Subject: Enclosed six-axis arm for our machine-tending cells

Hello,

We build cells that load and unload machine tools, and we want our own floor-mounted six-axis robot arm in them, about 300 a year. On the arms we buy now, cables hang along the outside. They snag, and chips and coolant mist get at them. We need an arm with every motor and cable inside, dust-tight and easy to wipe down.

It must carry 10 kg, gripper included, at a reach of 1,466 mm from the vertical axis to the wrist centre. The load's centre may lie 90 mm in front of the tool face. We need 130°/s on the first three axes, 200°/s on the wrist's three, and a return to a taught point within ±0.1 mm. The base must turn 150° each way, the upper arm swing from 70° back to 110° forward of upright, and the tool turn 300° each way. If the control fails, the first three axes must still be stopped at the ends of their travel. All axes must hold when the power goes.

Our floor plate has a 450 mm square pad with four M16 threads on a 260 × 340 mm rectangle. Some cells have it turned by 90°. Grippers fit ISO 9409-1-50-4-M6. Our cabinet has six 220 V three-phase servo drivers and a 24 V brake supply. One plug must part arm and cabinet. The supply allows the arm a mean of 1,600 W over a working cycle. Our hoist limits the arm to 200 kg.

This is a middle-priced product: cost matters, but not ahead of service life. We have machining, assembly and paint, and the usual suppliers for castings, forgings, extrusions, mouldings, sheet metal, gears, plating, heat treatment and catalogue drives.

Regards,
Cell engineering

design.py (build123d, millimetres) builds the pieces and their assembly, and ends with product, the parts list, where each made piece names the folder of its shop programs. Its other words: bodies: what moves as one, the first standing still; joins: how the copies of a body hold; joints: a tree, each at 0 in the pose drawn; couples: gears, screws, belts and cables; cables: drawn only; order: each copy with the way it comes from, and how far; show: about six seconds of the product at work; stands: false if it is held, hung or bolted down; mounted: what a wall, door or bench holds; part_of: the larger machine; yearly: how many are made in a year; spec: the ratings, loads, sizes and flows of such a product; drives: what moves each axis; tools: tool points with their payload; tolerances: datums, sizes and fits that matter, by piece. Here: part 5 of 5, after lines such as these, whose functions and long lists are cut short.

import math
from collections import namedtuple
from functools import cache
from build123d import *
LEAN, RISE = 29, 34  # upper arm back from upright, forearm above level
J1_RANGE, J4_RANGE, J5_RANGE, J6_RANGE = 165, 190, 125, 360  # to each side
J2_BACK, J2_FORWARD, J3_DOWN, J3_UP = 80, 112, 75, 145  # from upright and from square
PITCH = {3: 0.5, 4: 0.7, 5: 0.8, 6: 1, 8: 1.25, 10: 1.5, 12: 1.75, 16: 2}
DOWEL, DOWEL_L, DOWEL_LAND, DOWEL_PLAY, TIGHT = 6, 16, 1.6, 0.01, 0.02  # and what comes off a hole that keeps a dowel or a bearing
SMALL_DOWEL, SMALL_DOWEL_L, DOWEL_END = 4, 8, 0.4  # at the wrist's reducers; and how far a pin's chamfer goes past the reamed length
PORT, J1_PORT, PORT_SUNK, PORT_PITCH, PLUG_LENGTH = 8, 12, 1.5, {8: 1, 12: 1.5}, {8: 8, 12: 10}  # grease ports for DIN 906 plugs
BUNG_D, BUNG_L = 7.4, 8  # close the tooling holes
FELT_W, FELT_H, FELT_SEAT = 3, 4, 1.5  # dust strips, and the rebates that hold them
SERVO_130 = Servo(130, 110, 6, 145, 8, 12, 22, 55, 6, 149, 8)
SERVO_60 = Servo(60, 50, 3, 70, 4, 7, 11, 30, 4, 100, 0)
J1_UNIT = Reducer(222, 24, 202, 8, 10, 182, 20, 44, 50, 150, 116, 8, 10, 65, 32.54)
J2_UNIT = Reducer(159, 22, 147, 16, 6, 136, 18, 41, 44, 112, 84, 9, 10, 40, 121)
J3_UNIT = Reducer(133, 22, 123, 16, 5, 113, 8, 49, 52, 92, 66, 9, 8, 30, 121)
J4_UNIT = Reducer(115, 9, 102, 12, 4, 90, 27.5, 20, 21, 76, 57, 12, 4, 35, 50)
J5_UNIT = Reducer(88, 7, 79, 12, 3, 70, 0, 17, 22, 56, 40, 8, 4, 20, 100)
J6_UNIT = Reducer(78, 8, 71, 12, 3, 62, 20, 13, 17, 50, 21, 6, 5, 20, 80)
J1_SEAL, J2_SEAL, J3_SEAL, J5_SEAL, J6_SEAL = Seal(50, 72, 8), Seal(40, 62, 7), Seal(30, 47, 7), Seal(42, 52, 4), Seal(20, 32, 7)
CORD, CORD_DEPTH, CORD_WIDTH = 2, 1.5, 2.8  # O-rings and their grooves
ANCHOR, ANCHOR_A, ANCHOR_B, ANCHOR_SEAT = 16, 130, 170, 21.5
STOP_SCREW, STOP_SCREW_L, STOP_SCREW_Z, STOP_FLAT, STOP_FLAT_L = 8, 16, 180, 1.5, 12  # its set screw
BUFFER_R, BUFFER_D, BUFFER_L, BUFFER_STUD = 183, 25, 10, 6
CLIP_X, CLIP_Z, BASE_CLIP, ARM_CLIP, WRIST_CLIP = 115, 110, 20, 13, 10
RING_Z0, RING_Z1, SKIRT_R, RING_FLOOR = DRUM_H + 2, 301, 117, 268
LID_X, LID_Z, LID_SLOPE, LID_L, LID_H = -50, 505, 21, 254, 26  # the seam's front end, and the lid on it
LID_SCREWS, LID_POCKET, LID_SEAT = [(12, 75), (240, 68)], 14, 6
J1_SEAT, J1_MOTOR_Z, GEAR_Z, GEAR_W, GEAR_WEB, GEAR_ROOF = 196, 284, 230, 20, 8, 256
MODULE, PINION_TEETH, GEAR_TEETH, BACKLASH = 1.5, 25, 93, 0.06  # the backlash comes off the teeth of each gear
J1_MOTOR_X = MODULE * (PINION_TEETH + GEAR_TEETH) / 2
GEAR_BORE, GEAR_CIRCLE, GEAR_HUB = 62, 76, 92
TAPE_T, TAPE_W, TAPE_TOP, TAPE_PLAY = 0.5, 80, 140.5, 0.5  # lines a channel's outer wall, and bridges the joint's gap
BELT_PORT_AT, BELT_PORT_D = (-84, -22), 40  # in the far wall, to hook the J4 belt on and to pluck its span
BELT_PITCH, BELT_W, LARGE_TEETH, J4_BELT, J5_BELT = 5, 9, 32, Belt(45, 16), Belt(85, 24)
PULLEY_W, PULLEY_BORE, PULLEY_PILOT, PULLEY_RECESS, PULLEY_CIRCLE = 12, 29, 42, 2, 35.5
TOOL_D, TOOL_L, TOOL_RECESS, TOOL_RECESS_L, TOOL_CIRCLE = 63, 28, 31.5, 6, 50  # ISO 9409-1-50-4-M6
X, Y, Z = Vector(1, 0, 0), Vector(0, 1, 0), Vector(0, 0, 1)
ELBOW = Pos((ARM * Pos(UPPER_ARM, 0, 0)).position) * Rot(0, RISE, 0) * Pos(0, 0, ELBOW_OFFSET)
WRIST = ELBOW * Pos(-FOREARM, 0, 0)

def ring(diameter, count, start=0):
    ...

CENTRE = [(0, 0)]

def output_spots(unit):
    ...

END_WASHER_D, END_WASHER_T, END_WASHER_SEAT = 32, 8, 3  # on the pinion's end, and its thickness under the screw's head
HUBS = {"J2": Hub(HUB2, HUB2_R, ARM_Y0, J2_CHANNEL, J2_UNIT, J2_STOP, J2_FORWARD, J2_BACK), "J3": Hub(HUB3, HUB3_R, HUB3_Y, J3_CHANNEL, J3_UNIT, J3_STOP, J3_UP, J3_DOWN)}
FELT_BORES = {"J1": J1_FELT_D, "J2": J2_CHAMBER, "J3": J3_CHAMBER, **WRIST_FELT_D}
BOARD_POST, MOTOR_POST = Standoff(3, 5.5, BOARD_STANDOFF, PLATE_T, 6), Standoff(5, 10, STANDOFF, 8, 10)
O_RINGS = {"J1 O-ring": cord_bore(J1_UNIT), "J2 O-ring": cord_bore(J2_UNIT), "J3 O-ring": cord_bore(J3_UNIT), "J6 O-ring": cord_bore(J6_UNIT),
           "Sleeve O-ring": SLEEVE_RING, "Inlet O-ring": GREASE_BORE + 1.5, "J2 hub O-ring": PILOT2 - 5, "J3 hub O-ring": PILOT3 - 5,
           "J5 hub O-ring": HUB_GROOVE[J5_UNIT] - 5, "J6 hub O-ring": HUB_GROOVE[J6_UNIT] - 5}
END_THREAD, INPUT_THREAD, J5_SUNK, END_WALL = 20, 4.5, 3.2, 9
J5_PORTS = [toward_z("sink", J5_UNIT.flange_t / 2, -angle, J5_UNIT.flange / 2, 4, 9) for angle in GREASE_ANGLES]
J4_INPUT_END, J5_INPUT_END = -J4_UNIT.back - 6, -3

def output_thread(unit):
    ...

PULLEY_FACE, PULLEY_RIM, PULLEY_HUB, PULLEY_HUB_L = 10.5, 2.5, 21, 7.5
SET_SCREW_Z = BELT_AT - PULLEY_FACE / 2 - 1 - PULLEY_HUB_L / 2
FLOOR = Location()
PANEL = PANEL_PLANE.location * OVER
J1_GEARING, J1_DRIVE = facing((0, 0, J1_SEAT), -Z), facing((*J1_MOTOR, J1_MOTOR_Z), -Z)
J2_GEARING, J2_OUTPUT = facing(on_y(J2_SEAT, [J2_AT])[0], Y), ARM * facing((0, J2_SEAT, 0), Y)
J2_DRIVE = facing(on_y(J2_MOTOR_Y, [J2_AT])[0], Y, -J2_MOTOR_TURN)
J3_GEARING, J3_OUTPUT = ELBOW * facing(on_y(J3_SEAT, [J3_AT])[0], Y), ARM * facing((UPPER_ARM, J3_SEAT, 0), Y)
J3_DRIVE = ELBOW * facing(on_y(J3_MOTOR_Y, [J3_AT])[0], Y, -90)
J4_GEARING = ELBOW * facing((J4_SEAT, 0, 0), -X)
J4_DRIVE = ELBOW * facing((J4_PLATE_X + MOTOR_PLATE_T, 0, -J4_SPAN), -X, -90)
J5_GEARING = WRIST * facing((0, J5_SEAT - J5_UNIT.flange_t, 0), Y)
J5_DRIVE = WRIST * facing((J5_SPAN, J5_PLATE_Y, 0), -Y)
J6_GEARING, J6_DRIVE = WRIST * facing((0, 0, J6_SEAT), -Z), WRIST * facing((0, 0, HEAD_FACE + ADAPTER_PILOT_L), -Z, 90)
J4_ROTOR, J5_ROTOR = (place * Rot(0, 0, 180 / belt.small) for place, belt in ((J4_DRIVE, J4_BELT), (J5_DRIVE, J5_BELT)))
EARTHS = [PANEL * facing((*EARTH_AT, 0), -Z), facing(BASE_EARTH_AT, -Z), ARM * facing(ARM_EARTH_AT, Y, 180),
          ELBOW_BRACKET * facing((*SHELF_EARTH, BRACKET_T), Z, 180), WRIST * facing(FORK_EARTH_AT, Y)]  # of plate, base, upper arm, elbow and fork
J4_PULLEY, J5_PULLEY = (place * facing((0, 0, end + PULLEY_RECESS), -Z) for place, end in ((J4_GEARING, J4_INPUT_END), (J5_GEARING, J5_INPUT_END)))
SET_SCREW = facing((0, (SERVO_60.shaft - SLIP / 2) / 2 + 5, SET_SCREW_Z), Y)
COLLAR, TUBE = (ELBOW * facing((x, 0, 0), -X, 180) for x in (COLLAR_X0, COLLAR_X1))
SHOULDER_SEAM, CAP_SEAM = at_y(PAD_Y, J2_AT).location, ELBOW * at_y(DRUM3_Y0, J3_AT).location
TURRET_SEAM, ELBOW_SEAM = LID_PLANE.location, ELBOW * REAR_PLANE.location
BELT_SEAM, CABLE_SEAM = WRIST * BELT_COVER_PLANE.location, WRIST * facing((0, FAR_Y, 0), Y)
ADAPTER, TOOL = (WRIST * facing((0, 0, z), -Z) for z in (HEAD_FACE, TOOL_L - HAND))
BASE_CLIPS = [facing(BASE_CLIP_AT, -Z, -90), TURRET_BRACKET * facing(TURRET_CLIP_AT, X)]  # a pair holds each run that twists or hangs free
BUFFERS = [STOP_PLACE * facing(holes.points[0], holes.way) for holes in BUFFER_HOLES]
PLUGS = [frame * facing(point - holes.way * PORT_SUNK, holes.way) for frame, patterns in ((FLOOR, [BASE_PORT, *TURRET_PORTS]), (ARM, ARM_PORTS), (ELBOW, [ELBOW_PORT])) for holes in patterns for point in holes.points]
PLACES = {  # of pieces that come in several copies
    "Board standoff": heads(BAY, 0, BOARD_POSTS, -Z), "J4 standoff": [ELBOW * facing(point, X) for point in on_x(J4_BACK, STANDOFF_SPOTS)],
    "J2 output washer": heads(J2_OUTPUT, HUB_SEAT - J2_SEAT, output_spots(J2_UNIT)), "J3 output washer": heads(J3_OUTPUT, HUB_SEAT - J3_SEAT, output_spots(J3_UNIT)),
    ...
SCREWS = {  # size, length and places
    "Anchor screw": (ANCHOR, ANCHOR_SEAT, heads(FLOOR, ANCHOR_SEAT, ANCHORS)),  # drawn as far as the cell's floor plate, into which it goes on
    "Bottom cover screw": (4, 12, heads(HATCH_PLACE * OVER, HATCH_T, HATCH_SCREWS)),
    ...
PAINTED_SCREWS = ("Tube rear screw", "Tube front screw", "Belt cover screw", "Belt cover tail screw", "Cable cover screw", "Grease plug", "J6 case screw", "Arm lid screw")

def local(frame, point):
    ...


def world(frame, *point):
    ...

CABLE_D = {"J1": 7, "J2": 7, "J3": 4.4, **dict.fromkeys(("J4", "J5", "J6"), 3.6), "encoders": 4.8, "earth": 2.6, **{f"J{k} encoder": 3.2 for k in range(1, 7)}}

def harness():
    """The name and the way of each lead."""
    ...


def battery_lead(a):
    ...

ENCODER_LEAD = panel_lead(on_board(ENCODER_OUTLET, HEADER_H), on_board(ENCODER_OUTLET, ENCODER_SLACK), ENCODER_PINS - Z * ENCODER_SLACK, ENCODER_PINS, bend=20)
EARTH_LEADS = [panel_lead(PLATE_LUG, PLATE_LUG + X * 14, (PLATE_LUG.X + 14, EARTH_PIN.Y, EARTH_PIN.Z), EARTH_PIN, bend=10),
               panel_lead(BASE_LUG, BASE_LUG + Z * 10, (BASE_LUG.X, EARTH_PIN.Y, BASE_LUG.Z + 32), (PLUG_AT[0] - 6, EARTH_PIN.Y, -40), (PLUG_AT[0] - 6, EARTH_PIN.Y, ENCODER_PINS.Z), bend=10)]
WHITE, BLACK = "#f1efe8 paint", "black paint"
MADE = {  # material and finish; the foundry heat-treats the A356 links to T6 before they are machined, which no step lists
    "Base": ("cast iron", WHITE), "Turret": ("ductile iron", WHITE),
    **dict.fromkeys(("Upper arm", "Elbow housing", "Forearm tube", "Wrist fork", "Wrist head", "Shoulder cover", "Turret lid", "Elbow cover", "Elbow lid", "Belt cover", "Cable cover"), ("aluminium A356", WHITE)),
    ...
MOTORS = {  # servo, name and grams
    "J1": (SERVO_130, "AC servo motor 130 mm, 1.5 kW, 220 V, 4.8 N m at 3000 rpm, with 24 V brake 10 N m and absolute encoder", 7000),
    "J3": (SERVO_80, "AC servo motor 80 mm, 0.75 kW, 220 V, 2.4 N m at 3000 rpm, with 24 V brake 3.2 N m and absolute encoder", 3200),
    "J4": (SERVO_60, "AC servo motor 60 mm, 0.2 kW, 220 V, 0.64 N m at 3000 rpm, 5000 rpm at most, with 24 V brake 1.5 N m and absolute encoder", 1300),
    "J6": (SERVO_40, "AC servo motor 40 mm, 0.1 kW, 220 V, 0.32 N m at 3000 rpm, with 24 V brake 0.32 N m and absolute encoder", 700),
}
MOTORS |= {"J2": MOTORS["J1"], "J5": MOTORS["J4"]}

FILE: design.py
REDUCERS = {  # unit, name, grams, and the shares of case and input in them
    "J1": (J1_UNIT, "cycloidal reducer, hollow, size 50, 32.54 to 1, 490 N m, with main bearings", 12500, 0.56, 0.07),
    "J2": (J2_UNIT, "cycloidal reducer, size 42, 121 to 1, 412 N m, with main bearings and input gear", 6300, 0.57, 0.06),
    "J3": (J3_UNIT, "cycloidal reducer, size 25, 121 to 1, 245 N m, with main bearings and input gear", 3800, 0.55, 0.04),
    "J4": (J4_UNIT, "strain wave reducer, hollow unit 25, 50 to 1, 39 N m, with crossed roller bearing", 2100, 0.69, 0.09),
    "J5": (J5_UNIT, "strain wave reducer, flat unit 20, 100 to 1, 28 N m, with crossed roller bearing", 700, 0.5, 0.12),
    "J6": (J6_UNIT, "strain wave reducer, cup unit 17, 80 to 1, 22 N m, with crossed roller bearing", 680, 0.68, 0.08),
}
CONNECTOR = "heavy-duty modular connector size 16 B, 500 V, with modules of 6 x 40 A, 12 x 16 A, 8 x 10 A and 25 x 4 A screened"
BELTS = {"J4": J4_BELT, "J5": J5_BELT}
BEARING = "sealed thin section ball bearing 50 x 65 x 7, radial, clearance C3, 6.1 kN"


def bought(name, material, finish, grams, threads=(), **more):
    return {"bought": name, "material": material, "finish": finish, "grams": round(grams, 1), **({"threads": list(threads)} if threads else {}), **more}


def threads(size, spots, start, end, male=False):
    return [{"male": male, "d": size, "pitch": PITCH[size], "from": [a, b, start], "to": [a, b, end]} for a, b in spots]


def drive_pieces(axis):
    (servo, motor, motor_g), (unit, reducer, reducer_g, case_share, input_share) = MOTORS[axis], REDUCERS[axis]
    inputs = {"J1": threads(6, ring(GEAR_CIRCLE, 6), J1_SEAT - GEAR_Z, J1_SEAT - GEAR_Z + 10),
              **{name: threads(3, ring(PULLEY_CIRCLE, 6), end, end + INPUT_THREAD) for name, end in (("J4", J4_INPUT_END), ("J5", J5_INPUT_END))}}
    port = [{"male": False, "d": hole.d, "pitch": PITCH[hole.d], "from": list(hole.points[0]), "to": list(hole.points[0] - hole.way * hole.depth)} for hole in J5_PORTS if axis == "J5"]
    return {
        f"{axis} motor stator": bought(motor, "aluminium", BLACK, 0.55 * motor_g),
        f"{axis} motor brake": bought(motor, "steel", "grey steel", 0.2 * motor_g),
        f"{axis} motor encoder": bought(motor, "plastic", "black plastic", 0.05 * motor_g),
        f"{axis} motor rotor": bought(motor, "steel", "bright steel", 0.2 * motor_g, threads(servo.end_screw, CENTRE, servo.shaft_l, servo.shaft_l - END_THREAD) if servo.end_screw else ()),
        f"{axis} reducer case": bought(reducer, "alloy steel", WHITE if axis == "J6" else "grey steel", case_share * reducer_g, port),
        f"{axis} reducer {'carrier' if axis == 'J1' else 'output'}": bought(reducer, "alloy steel", "bright steel", (1 - case_share - input_share) * reducer_g, threads(unit.out_screw, output_spots(unit), unit.face, unit.face - output_thread(unit))),
        f"{axis} reducer input": bought(reducer, "alloy steel", "bright steel", input_share * reducer_g, inputs.get(axis, ())),
    }


def standoff_piece(post, material, grams):
    return bought(f"male-female hexagon standoff M{post.size} x {post.length} + {post.stud}, {post.flats} across flats, {material}", material, material, grams,
                  threads(post.size, CENTRE, 0, -post.stud, True) + threads(post.size, CENTRE, post.length, post.length - post.thread))


PIECES = {
    **{name: {"folder": name.lower().replace(" ", "_"), "material": material, "finish": finish} for name, (material, finish) in MADE.items()},
    **{name: {"bought": f"ISO4762 M{size}x{length}", "finish": WHITE if name in PAINTED_SCREWS else "blackened steel"} for name, (size, length, _) in SCREWS.items()},
    **{name: piece for axis in sorted(MOTORS) for name, piece in drive_pieces(axis).items()},
    **{name: {"bought": f"ORING {bore:g}x{CORD}"} for name, bore in O_RINGS.items()},
    **{f"{axis} shaft seal": bought(f"rotary shaft seal {seal.shaft} x {seal.bore} x {seal.width}, type A, fkm", "rubber", "black rubber", 0.5 * seal.bore) for axis, seal in (("J1", J1_SEAL), ("J2", J2_SEAL), ("J3", J3_SEAL), ("J6", J6_SEAL))},
    "J5 shaft seal": bought(f"rotary shaft seal {J5_SEAL.shaft} x {J5_SEAL.bore} x {J5_SEAL.width}, springless, for grease, nbr", "rubber", "black rubber", 5),
    **{f"{axis} dust strip": bought(f"felt strip {FELT_W} x {FELT_H}, oiled, cut to {math.pi * (bore + FELT_W):.0f}", "felt", "#d8d5cc felt", bore / 80) for axis, bore in FELT_BORES.items()},
    **{f"{axis} wall tape": bought(f"polyamide slide tape {TAPE_W} x {TAPE_T}", "PA6", "white plastic", hub.channel.r / 3.2, flexible=True) for axis, hub in HUBS.items()},
    "Power coupler": bought("keyed plug and socket with a mounting ear, 6 poles, 250 V, 8 A", "plastic", "black plastic", 6),
    "Encoder coupler": bought("keyed plug and socket with a mounting ear, 12 poles, 50 V, 2 A, screened", "plastic", "grey plastic", 6),
    **{f"{name} bung": bought(f"rubber stopper {BUNG_D} x {BUNG_L}, nbr", "rubber", "black rubber", 0.4) for name in ("Deck", "Turret", "Barrel")},
    "Belt port plug": bought(f"rubber blanking plug for a hole of {BELT_PORT_D} mm, nbr", "rubber", "#e6e4dc rubber", 12),
    "Stop buffer": bought(f"polyurethane stop buffer {BUFFER_D} x {BUFFER_L} with a stud M6 x {BUFFER_STUD}, 95 Shore A", "rubber", "black rubber", 12, threads(6, CENTRE, 0, -BUFFER_STUD, True)),
    **{name: bought(f"taper screw plug DIN906 M{size}x{PORT_PITCH[size]}, steel, hexagon socket {size // 2}", "mild steel S235", "blackened steel", grams,
                    [{"male": True, "d": size, "pitch": PORT_PITCH[size], "taper": "1:16", "from": [0, 0, 0], "to": [0, 0, -PLUG_LENGTH[size]]}]) for name, size, grams in (("J1 taper plug", J1_PORT, 6.9), ("Taper plug", PORT, 2.5))},
    "J2 output washer": {"bought": "ISO7089 M10"}, "J3 output washer": {"bought": "ISO7089 M8"},
    **{f"{axis} belt": bought(f"timing belt HTD 5M, {BELT_W} wide, endless, {belt.teeth * BELT_PITCH} long, {belt.teeth} teeth, breaking strength 1200 N or more", "rubber", "black rubber", 0.15 * belt.teeth, flexible=True) for axis, belt in BELTS.items()},
    **{name: bought(f"cushioned loop clamp for a cable bundle of {size} mm, M5", "zinc steel", "zinc steel", size / 2) for name, size in (("Base cable clip", BASE_CLIP), ("Arm cable clip", ARM_CLIP), ("Wrist cable clip", WRIST_CLIP))},
    **{f"{axis} motor pulley": bought(f"timing pulley HTD 5M, {belt.small} teeth, {BELT_W} mm belt, bore {SERVO_60.shaft}, keyway", "aluminium", "aluminium", belt.small ** 2 / 16,
                                      [{"male": False, "d": 4, "pitch": PITCH[4], "from": [0, PULLEY_HUB / 2, SET_SCREW_Z], "to": [0, SERVO_60.shaft / 2, SET_SCREW_Z]}]) for axis, belt in BELTS.items()},
    "Anchor screw": bought(f"socket head floor anchor screw M{ANCHOR}, class 12.9", "alloy steel", "blackened steel", 78, threads(ANCHOR, CENTRE, 0, -ANCHOR_SEAT, True), hosted=True),
    "Pulley set screw, thread lock": {"bought": "ISO4026 M4x5"}, "J1 stop screw": {"bought": f"ISO4026 M{STOP_SCREW}x{STOP_SCREW_L}"},
    **{name: bought(f"diamond locating pin {size} x {length}, shank m6, head g6, hardened and ground", "alloy steel", "ground steel", size * size * length / 190)
       for name, size, length in (("Diamond pin", DOWEL, DOWEL_L), ("Wrist diamond pin", SMALL_DOWEL, SMALL_DOWEL_L))},
    "J1 pinion washer": bought(f"shaft end washer {END_WASHER_D} x {END_WASHER_T}, counterbored for M{SERVO_130.end_screw}, hardened to 45 HRC", "steel C45", "blackened steel", 43),
    "J5 bearing outer ring": bought(BEARING, "bearing steel", "ground steel", 28), "J5 bearing inner ring": bought(BEARING, "bearing steel", "ground steel", 24),
    "J5 circlip": bought("shaft circlip DIN 471 50 x 2, groove 47 x 2.15", "spring steel", "blackened spring steel", 10, flexible=True),
    "Board standoff": standoff_piece(BOARD_POST, "brass", 2), "J4 standoff": standoff_piece(MOTOR_POST, "aluminium", 8),
    "Socket": bought(CONNECTOR, "aluminium", BLACK, 260), "Plug hood": bought(CONNECTOR, "aluminium", "#55585c paint", 330),
    "Plug lever": bought(CONNECTOR, "plastic", "black plastic", 15), "Plug gland": bought(CONNECTOR, "brass", "nickel", 70),
    "Encoder battery": bought("lithium battery pack 3.6 V, 5.2 Ah, two AA cells in a box with ears", "plastic", "black plastic", 55),
    "Earth terminal": bought("insulated earth lug M4, for one or two wires of 2.5 mm2", "copper", "tin", 1), "Earth washer": bought("spring washer DIN 7980 M4", "spring steel", "zinc steel", 0.2),
}
COUNT = {**{name: len(places) for name, (_, _, places) in SCREWS.items()}, **{name: len(places) for name, places in PLACES.items()}, "Plug lever": 2, "J1 shaft seal": 2, "Diamond pin": 5, "Wrist diamond pin": 3}


def copies(*names):
    """A name with its number is one copy; without, all copies of that piece."""
    return [copy for name in names for copy in ([name] if name[0] == "@" or name[-1].isdigit() else [f"{name}-{k + 1}" for k in range(COUNT.get(name, 1))])]


def motor(axis, rotor=False):
    return [f"{axis} motor {part}" for part in ("stator", "brake", "encoder", "rotor")[:3 + rotor]]


def reducer(axis):
    return [f"{axis} reducer {part}" for part in ("case", "carrier" if axis == "J1" else "output", "input")]


def numbered(name, *numbers):
    return [f"{name}-{k}" for k in numbers]


def earth(k, screw):
    """Lug, washer and screw at one of the earth points."""
    return put(EARTHS[k - 1], Z, 15, f"Earth terminal-{k}", f"Earth washer-{k}", screw)


def plugs():
    return [step for place, copy in zip(PLUGS, copies("J1 taper plug", "Taper plug")) for step in put(place, Z, 15, copy)]


def heading(place, way=Z):
    return list((Rot(place.orientation) * Pos(way)).position)


def put(place, way, travel, *names):
    """Steps from one side: one for each name, or for each list of names."""
    return [{"put": copies(*([name] if isinstance(name, str) else name)), "from": heading(place, way), "travel": travel} for name in names]


def fasten(*names):
    return [step for name in names for step in put(SCREWS[name][2][0], Z, SCREWS[name][1] + 5, name)]


def fasten_from_side(name, place, way, sides=(1, -1), lift=12):
    """Screws with little room over their heads come in sideways, each from its nearer side."""
    _, length, places = SCREWS[name]
    near = [max(sides, key=lambda side: side * local(place, spot.position).dot(way)) for spot in places]
    return [{"put": [copy for copy, its in zip(copies(name), near) if its == side], "path": [heading(places[0], Z * (length + lift)), heading(place, way * (250 * side))]} for side in sides]


def group(name, first, *steps):
    return [{"group": name, "steps": [{"put": copies(*first)}, *[step for some in steps for step in some]]}]


def wound(name):  # the belts are endless: each is hooked over its pulleys while the motor's plate is slid inward
    return [{"put": copies(name), "in_place": "wound"}]


def belt_motor(axis, place, copy):
    return group(f"{axis} motor", motor(axis, True), put(place, Z, 40, f"{axis} motor plate"), fasten(f"{axis} motor screw"), put(place, Z, 30, f"{axis} motor pulley"), put(place * SET_SCREW, Z, 10, f"Pulley set screw, thread lock-{copy}"))


def coaxial_drive(axis, gearing, drive):
    return [*put(drive, -Z, 20, f"{axis} shaft seal"), *put(gearing, Z, 90, f"{axis} wall tape", f"{axis} grommet-1"), *group(f"{axis} reducer", reducer(axis), put(gearing, -Z, 50, f"{axis} O-ring")),
            *put(gearing, Z, 110, f"@{axis} reducer", f"{axis} guide ring"), *fasten(f"{axis} case screw"), *put(drive, -Z, 180, motor(axis, True)), *fasten(f"{axis} motor screw", f"{axis} input screw, thread lock"),
            *put(gearing, Z, 70, f"{axis} hub O-ring")]


# The robot is built on a stand that leaves the base's underside free. The cables are laid as the links go on,
# and each gear is filled with grease before its ports are plugged; the list has no steps for these
ORDER = [
    {"put": ["Base-1"]}, *put(FLOOR, Z, 150, "Diamond pin-1", "Deck bung", "J1 cable sleeve", "Sleeve O-ring", "Inlet O-ring", "J1 dust strip"),
    *group("J1 stop", ["J1 stop block"], *[put(place, Z, 10, f"Stop buffer-{k}") for k, place in enumerate(BUFFERS, 1)]), *put(FLOOR, Z, 100, "@J1 stop"), *put(FLOOR, X, 100, "J1 stop screw"),
    *group("turret", ["Turret"], put(FLOOR, -Z, 80, "Turret bung", "J1 shaft seal-1"), put(FLOOR, Z, 20, "J1 shaft seal-2"), put(FLOOR, Y, 90, "Barrel bung"),
           group("J1 reducer", reducer("J1"), put(FLOOR, Z, 40, "J1 O-ring", "Centre gear"), fasten("Centre gear screw, thread lock")), put(FLOOR, -Z, 80, "@J1 reducer"), fasten("J1 case screw")),
    *put(FLOOR, Z, 160, "@turret"), *fasten("J1 carrier screw"), *put(FLOOR, -Z, 40, "Base cable clip-1"), *fasten("Base clip screw"), *earth(2, "Earth screw-1"),
    *group("turret bracket", ["Turret bracket"], put(BASE_CLIPS[1], Z, 10, "Base cable clip-2"), fasten("Turret clip screw")), *put(FLOOR, Z, 240, "@turret bracket"), *fasten("Turret bracket screw"),
    *group("J1 motor", motor("J1", True), put(FLOOR, -Z, 60, "J1 pinion", "J1 pinion washer"), fasten("J1 pinion screw, thread lock")), *put(FLOOR, Z, 300, "@J1 motor"), *fasten("J1 motor screw"),
    *coaxial_drive("J2", J2_GEARING, J2_DRIVE),
    *group("upper arm", ["Upper arm"], put(FLOOR, -Y, 70, numbered("Diamond pin", 2, 3), ["J2 stop pad", "J3 stop pad"], ["J2 grommet-2", "J3 grommet-2"], ["J2 dust strip", "J3 dust strip"]),
           fasten("J2 pad screw, thread lock", "J3 pad screw, thread lock")),
    *put(FLOOR, Y, 50, "@upper arm"), *put(FLOOR, Y, 70, "J2 output washer"), *fasten("J2 output screw"),
    *group("elbow", ["Elbow housing"], put(ELBOW, X, 200, "J4 standoff"), coaxial_drive("J3", J3_GEARING, J3_DRIVE),
           group("J4 reducer", reducer("J4"), put(J4_PULLEY, Z, 20, "Driven pulley-1"), fasten("J4 pulley screw, thread lock")),
           put(J4_GEARING, Z, 80, "@J4 reducer"), fasten("J4 case screw"), belt_motor("J4", J4_ROTOR, 1),
           [{"put": ["@J4 motor"], "path": [heading(ELBOW, move) for move in (X * 20, Z * 35, X * 170)]}], wound("J4 belt"), fasten("J4 plate screw"), put(ELBOW, Y, 10, "Belt port plug")),
    *put(FLOOR, -Y, 50, "@elbow"), *put(FLOOR, Y, 70, "J3 output washer"), *fasten("J3 output screw"),
    *group("collar", ["Collar"], put(COLLAR, -Z, 10, "Wrist diamond pin-1", "J4 dust strip")), *put(COLLAR, Z, 30, "@collar"), *fasten("Collar screw"), *put(COLLAR, Z, 90, "J4 cable liner"), *fasten("Liner screw"),
    *put(COLLAR, Z, 30, "Diamond pin-4", "Forearm tube"), *fasten_from_side("Tube rear screw", ELBOW, Y),
    *group("wrist", ["Wrist fork"], group("head", ["Wrist head"], put(WRIST, -Y, 15, "Wrist diamond pin-2")), put(WRIST, -X, 120, "@head"), put(WRIST, -Y, 40, "J5 dust strip"),
           group("J5 reducer", reducer("J5"), put(WRIST, -Y, 10, "J5 shaft seal"), put(WRIST, Y, 10, "J5 hub O-ring")), put(WRIST, -Y, 40, "@J5 reducer"), fasten("J5 case screw", "J5 output screw"),
           put(WRIST, Y, 40, "J5 stub", ["J5 bearing outer ring", "J5 bearing inner ring"], "J5 circlip"), put(WRIST, -Y, 20, "Driven pulley-2"), fasten("J5 pulley screw, thread lock"),
           belt_motor("J5", J5_ROTOR, 2), put(WRIST, -Y, 130, "@J5 motor"), wound("J5 belt"), fasten("J5 plate screw"),
           group("J6 drive", ["J6 adapter"], put(ADAPTER, Z, 40, "J6 shaft seal"), put(ADAPTER, -Z, 40, motor("J6", True)), fasten("J6 motor screw"), group("J6 reducer", reducer("J6"), put(ADAPTER, -Z, 20, "J6 O-ring")),
                 put(ADAPTER, Z, 40, "@J6 reducer"), fasten("J6 case screw", "J6 input screw, thread lock"), put(TOOL, Z, 10, "J6 hub O-ring"),
                 group("flange", ["Tool flange"], put(TOOL, -Z, 10, "Wrist diamond pin-3", "J6 dust strip")), put(TOOL, Z, 20, "@flange"), fasten("Tool flange screw, thread lock")),
           put(ADAPTER, Z, 120, "@J6 drive"), fasten("Adapter screw"), put(WRIST, Y, 40, "Stub grommet"),
           *[put(place, Z, 25, f"Grease plug-{k}") for k, place in enumerate(SCREWS["Grease plug"][2], 1)], put(WRIST, X, 20, "Diamond pin-5")),
    *put(WRIST, -X, 30, "@wrist"), *fasten_from_side("Tube front screw", ELBOW, Y),
    *put(FLOOR, Y, 60, "Arm cable clip"), *fasten("Arm clip screw"), *earth(3, "Earth screw-2"), *put(CABLE_SEAM, Z, 20, "Wrist cable clip-2"), *fasten("Wrist clip screw"), *earth(5, "Earth screw-3"),
    *group("elbow bracket", ["Elbow bracket"], put(ELBOW, Z, 20, ["Wrist cable clip-1", "Power coupler", "Encoder coupler"]), fasten("Elbow clip screw", "Coupler screw"), earth(4, "Bracket earth screw")),
    *put(ELBOW, X, 150, "@elbow bracket"), *fasten("Elbow bracket screw"),
    *plugs(), *put(FLOOR, -Z, 20, "Bottom gasket", "Bottom cover"), *fasten("Bottom cover screw"),
    *group("connector plate", ["Connector plate"], put(PANEL, Z, 30, "Socket"), fasten("Socket screw"), earth(1, "Plate earth screw")),
    *put(PANEL, Z, 40, "Connector gasket", "@connector plate"), *fasten("Connector plate screw"),
    *group("battery lid", ["Battery lid"], put(PANEL, -Z, 20, "Board standoff", "Battery board", "Encoder battery"), fasten("Board screw", "Battery screw")),
    *put(PANEL, Z, 40, "Battery gasket", "@battery lid"), *fasten("Battery lid screw"),
    *put(BELT_SEAM, Z, 30, "Belt gasket", "Belt cover"), *fasten("Belt cover screw", "Belt cover tail screw"), *put(CABLE_SEAM, Z, 20, "Cable cover gasket", "Cable cover"), *fasten("Cable cover screw"),
    *put(ELBOW_SEAM, Z, 20, "Elbow gasket", "Elbow lid"), *fasten("Elbow lid screw"), *put(CAP_SEAM, Z, 30, "Elbow cover gasket", "Elbow cover"), *fasten("Elbow cover screw"),
    *put(FLOOR, Y, 20, ["Large arm gasket", "Small arm gasket"], ["Large arm lid", "Small arm lid"]), *fasten("Arm lid screw"),
    *put(SHOULDER_SEAM, Z, 50, "Shoulder gasket", "Shoulder cover"), *fasten("Shoulder cover screw"), *put(TURRET_SEAM, Z, 30, "Turret gasket", "Turret lid"),
    *fasten_from_side("Turret lid screw", FLOOR, X, [1], LID_H - LID_SEAT + 2), *fasten_from_side("Anchor screw", FLOOR, Y),
    *put(PANEL, Z, 40, ["Plug hood", "Plug lever", "Plug gland"]),
]


def hinge(name, on_body, moves, place, way=Z, limits=None):
    return {"name": name, "type": "hinge", "on": on_body, "moves": moves, "at": list(place.position), "axis": heading(place, way), **({"range": list(limits)} if limits else {})}


def geared(axis, follower, ratio):
    return {"follows": follower, "drive": axis, "ratio": ratio, "between": copies(*reducer(axis)[:0:-1]), "unit": True}


def cable(diameter, way, finish="black rubber"):
    return {"d": diameter, "finish": finish, "through": [[body, [round(v, 2) for v in point], [round(v, 4) for v in along]] for body, point, along in way]}


J3_POSE, J5_POSE = RISE - LEAN, -90  # up from square; up from straight
product = {
    "name": "Six-axis industrial robot arm",
    "yearly": 300,
    "pieces": PIECES,
    "bodies": {
        "base": copies("Base"),
        "turret": copies("Turret", "J1 reducer case", "J1 O-ring", "J1 case screw", "J1 shaft seal", *motor("J1"), "J1 motor screw", "Turret gasket", "Turret lid", "Turret lid screw",
                         "J2 reducer case", "J2 O-ring", "J2 case screw", "J2 guide ring", "J2 wall tape", "J2 shaft seal", *motor("J2"), "J2 motor screw", "J2 grommet-1",
                         "Turret bracket", "Turret bracket screw", "Base cable clip-2", "Turret clip screw",
                         "Shoulder gasket", "Shoulder cover", "Shoulder cover screw", "Turret bung", "Barrel bung", "J1 taper plug-2", "Taper plug-1"),
        "J1 input": copies("J1 reducer input", "Centre gear", "Centre gear screw, thread lock"),
        "J1 rotor": copies("J1 motor rotor", "J1 pinion", "J1 pinion washer", "J1 pinion screw, thread lock"),
        "J2 rotor": copies("J2 motor rotor", "J2 reducer input", "J2 input screw, thread lock"),
        "upper arm": copies("Upper arm", "J2 reducer output", "Diamond pin-2", "J2 output screw", "J3 reducer output", "Diamond pin-3", "J3 output screw", "Arm cable clip", "Arm clip screw",
                            "J2 hub O-ring", "J3 hub O-ring", "J2 output washer", "J3 output washer", *numbered("Taper plug", 2, 3), "Earth terminal-3", "Earth washer-3", "Earth screw-2",
                            "J2 stop pad", "J3 stop pad", "J2 pad screw, thread lock", "J3 pad screw, thread lock", "J2 grommet-2", "J3 grommet-2", "J2 dust strip", "J3 dust strip",
                            "Large arm gasket", "Large arm lid", "Small arm gasket", "Small arm lid", "Arm lid screw"),
        "elbow": copies("Elbow housing", "J3 reducer case", "J3 O-ring", "J3 case screw", "J3 guide ring", "J3 wall tape", "J3 shaft seal", *motor("J3"), "J3 motor screw",
                        "J3 grommet-1", "Taper plug-4", "Belt port plug", "Elbow cover gasket", "Elbow cover", "Elbow cover screw",
                        "J4 reducer case", "J4 case screw", "J4 standoff", "J4 motor plate", "J4 plate screw", *motor("J4"), "J4 motor screw", "J4 belt",
                        "Elbow bracket", "Elbow bracket screw", "Wrist cable clip-1", "Elbow clip screw", "Power coupler", "Encoder coupler", "Coupler screw",
                        "Earth terminal-4", "Earth washer-4", "Bracket earth screw", "Elbow gasket", "Elbow lid", "Elbow lid screw"),
        "J3 rotor": copies("J3 motor rotor", "J3 reducer input", "J3 input screw, thread lock"),
        "J4 input": copies("J4 reducer input", "Driven pulley-1", "J4 pulley screw, thread lock"),
        "J4 rotor": copies("J4 motor rotor", "J4 motor pulley", "Pulley set screw, thread lock-1"),
        "forearm": copies("Forearm tube", "J4 dust strip", "J4 reducer output", "J4 cable liner", "Liner screw", "Collar", "Wrist diamond pin-1", "Collar screw", "Diamond pin-4", "Tube rear screw", "Diamond pin-5", "Tube front screw", "Wrist fork", "Grease plug",
                          "J5 reducer case", "J5 shaft seal", "J5 case screw", "J5 motor plate", "J5 plate screw", *motor("J5"), "J5 motor screw", "J5 belt", "Belt cover", "Belt cover screw", "Belt cover tail screw",
                          "Belt gasket", "J5 bearing outer ring", "Wrist cable clip-2", "Wrist clip screw", "Earth terminal-5", "Earth washer-5", "Earth screw-3", "Cable cover gasket", "Cable cover", "Cable cover screw"),
        "J5 input": copies("J5 reducer input", "Driven pulley-2", "J5 pulley screw, thread lock"),
        "J5 rotor": copies("J5 motor rotor", "J5 motor pulley", "Pulley set screw, thread lock-2"),
        "head": copies("Wrist head", "J5 dust strip", "J5 reducer output", "J5 hub O-ring", "J5 output screw", "J5 stub", "J5 bearing inner ring", "J5 circlip", "J6 adapter", "Adapter screw", *motor("J6"), "J6 motor screw", "J6 reducer case",
                       "J6 O-ring", "J6 case screw", "J6 shaft seal", "Stub grommet", "Wrist diamond pin-2"),
        "J6 rotor": copies("J6 motor rotor", "J6 reducer input", "J6 input screw, thread lock"),
        "flange": copies("Tool flange", "J6 dust strip", "J6 reducer output", "J6 hub O-ring", "Wrist diamond pin-3", "Tool flange screw, thread lock"),
    },
    "joins": [["J5 stub-1", "Wrist head-1", "press"], ["J5 bearing outer ring-1", "Wrist fork-1", "glue"],
              *[[pin, f"{link}-1", "press"] for pin, link in zip(copies("Diamond pin", "Wrist diamond pin"), ("Base", "Upper arm", "Upper arm", "Collar", "Wrist fork", "Collar", "Wrist head", "Tool flange"))],
              *[[copy, f"{housing}-1", "press"] for housing, names in (
                  ("Base", ["Deck bung"]), ("Turret", ["J1 shaft seal", "J2 shaft seal", "Turret bung", "Barrel bung", "J2 grommet-1"]), ("Upper arm", ["J2 grommet-2", "J3 grommet-2"]),
                  ("Elbow housing", ["J3 shaft seal", "J3 grommet-1", "Belt port plug"]), ("J5 stub", ["Stub grommet"]), ("J5 reducer case", ["J5 shaft seal"]), ("J6 adapter", ["J6 shaft seal"])) for copy in copies(*names)],
              *[[copy, f"{housing}-1", "glue"] for housing, names in (
                  ("Base", ["J1 dust strip"]), ("Turret", ["J2 wall tape"]), ("Upper arm", ["J2 dust strip", "J3 dust strip"]), ("Elbow housing", ["J3 wall tape"]),
                  ("Collar", ["J4 dust strip"]), ("Wrist head", ["J5 dust strip"]), ("Tool flange", ["J6 dust strip"])) for copy in copies(*names)]],

    "joints": [  # J1, J2 and J3 have yielding stops beyond their ranges; J4, J5 and J6 end where the controller ends them
        hinge("J1", "base", "turret", J1_GEARING, -Z, (-J1_RANGE, J1_RANGE)),
        hinge("J2", "turret", "upper arm", J2_GEARING, -Z, (LEAN - J2_BACK, LEAN + J2_FORWARD)),
        hinge("J3", "upper arm", "elbow", J3_GEARING, Z, (-J3_DOWN - J3_POSE, J3_UP - J3_POSE)),
        hinge("J4", "elbow", "forearm", J4_GEARING, Z, (-J4_RANGE, J4_RANGE)),
        hinge("J5", "forearm", "head", J5_GEARING, Z, (-J5_RANGE - J5_POSE, J5_RANGE - J5_POSE)),
        hinge("J6", "head", "flange", J6_GEARING, Z, (-J6_RANGE, J6_RANGE)),
        hinge("J1 input", "turret", "J1 input", J1_GEARING, -Z), hinge("J1 rotor", "turret", "J1 rotor", J1_DRIVE, -Z),
        hinge("J2 rotor", "turret", "J2 rotor", J2_DRIVE, -Z), hinge("J3 rotor", "elbow", "J3 rotor", J3_DRIVE),
        hinge("J4 input", "elbow", "J4 input", J4_GEARING), hinge("J4 rotor", "elbow", "J4 rotor", J4_DRIVE),
        hinge("J5 input", "forearm", "J5 input", J5_GEARING), hinge("J5 rotor", "forearm", "J5 rotor", J5_DRIVE, -Z),
        hinge("J6 rotor", "head", "J6 rotor", J6_DRIVE),
    ],
    "couples": [
        geared("J1", "J1 input", -J1_UNIT.ratio), {"follows": "J1 rotor", "drive": "J1 input", "ratio": -GEAR_TEETH / PINION_TEETH, "between": ["J1 pinion-1", "Centre gear-1"]},
        geared("J2", "J2 rotor", J2_UNIT.ratio), geared("J3", "J3 rotor", -J3_UNIT.ratio),
        geared("J4", "J4 input", -J4_UNIT.ratio), {"follows": "J4 rotor", "drive": "J4 input", "between": ["J4 motor pulley-1", "Driven pulley-1"], "belt": "J4 belt-1"},
        geared("J5", "J5 input", -J5_UNIT.ratio), {"follows": "J5 rotor", "drive": "J5 input", "between": ["J5 motor pulley-1", "Driven pulley-2"], "belt": "J5 belt-1"},
        geared("J6", "J6 rotor", -J6_UNIT.ratio),
    ],
    "drives": [{"joint": axis, "by": copies(f"{axis} motor stator", f"{axis} motor rotor"), "rated": rated, "peak": peak, "speed": speed, "brake": True}
               for axis, rated, peak, speed in (("J1", 455, 1225, 148), ("J2", 412, 1029, 148), ("J3", 230, 612, 148), ("J4", 39, 98, 225), ("J5", 28, 57, 225), ("J6", 17, 43, 225))],
    # Load diagram: J5 sets it. The load may put 24 N m on J5 and J4, which with the hand's own 1.7 stays under J5's rated 28: 10 kg with their centre up to 100 mm from the flange's face,
    # 8.5 kg at 150, 7.3 at 200, 6.3 at 250 and 5.6 at 300. Stretched level, 10 kg at the flange take all of J2's rated torque, so the controller lowers J2's acceleration with the reach,
    # and keeps the centre of a full load within the reach of the bare flange.
    "tools": [{"on": "Tool flange-1", "at": list(world(TOOL, 0, 0, TOOL_L)), "payload_kg": 10}],
    # Rails, all through the plug: 220 V three-phase from the cabinet's six servo drivers; 24 V, 3 A from its brake supply; 5 V, 1 A from the drivers' encoder ports.
    # 3.6 V, 1 mA from the battery through the battery board keeps the encoders' turn counts. An earth wire of 2.5 mm2 goes from the plug to the lugs on plate and base,
    # and from lug to lug through upper arm, elbow and fork. Each motor has an earth core too; J6's earths the head.
    # Each motor has a power lead of six cores, its phases, earth and brake pair:
    #   J1, J2: drivers 1 and 2, 8 A, 24 A peak, 1.5 mm2, on the 40 A contacts; brake outputs 1 and 2, 0.8 A
    #   J3: driver 3, 4.5 A, 13 A peak, 0.5 mm2, on the 16 A contacts like the next three; brake output 3, 0.5 A, 0.25 mm2
    #   J4, J5: drivers 4 and 5, 1.5 A, 4.5 A peak, 0.25 mm2; brake outputs 4 and 5, 0.3 A
    #   J6: driver 6, 1.1 A, 3.3 A peak, 0.25 mm2; brake output 6, 0.25 A
    # Each encoder has a screened lead of its own with data, 5 V and battery pairs, on the screened module. Those of J3 to J6 run as one as far as the elbow.
    # The cabinet holds each rail's fuse or breaker; the battery has its fuse on its board.
    # The stop buttons are on the cabinet and the pendant; their safety relay takes the torque from all drivers and the 24 V from all brakes.
    "cables": [*[cable(CABLE_D[name], way, "green plastic" if name == "earth" else "grey plastic" if "encoder" in name else "black plastic") for name, way in harness()],
               *[cable(1.6, battery_lead(a), f"{colour} plastic") for a, colour in ((1.25, "red"), (-1.25, "black"))],
               cable(4, ENCODER_LEAD, "grey plastic"), *[cable(CABLE_D["earth"], lead, "green plastic") for lead in EARTH_LEADS]],
    "order": ORDER,
    "tolerances": {"Turret": {"general": "ISO 2768-mK", "datums": [[SKIRT_R - 5, 0, J1_SEAT], [J1_UNIT.body / 2, 0, J1_SEAT + 10]],  # the centre distance of J1's gears
                              "features": [{"at": [J1_MOTOR_X, SERVO_130.pilot / 2, J1_MOTOR_Z - 3], "size": "H7", "position": 0.06}]}},
    "show": [
        {"move": {"J1": -60, "J2": 70, "J3": 0, "J5": 35}, "seconds": 1.4},
        {"move": {"J2": 88, "J3": -12, "J5": 66, "J6": 90}, "seconds": 0.8},
        {"move": {"J2": 45, "J3": 10, "J4": 90, "J5": 130}, "seconds": 1},
        {"move": {"J1": 105, "J4": 0, "J5": 35, "J6": -90}, "seconds": 1.6},
        {"move": {"J2": 88, "J3": -12, "J5": 66}, "seconds": 0.8},
        {"move": {"J1": 0, "J2": 0, "J3": 0, "J5": 0, "J6": 0}, "seconds": 1.4},
    ],
    "stands": False,
    "mounted": copies("Base"),
    "part_of": "robot cell",  # with its floor plate, guard and control cabinet
    "spec": {"grams": 160000, "volts": 220, "watts": 1600},
}
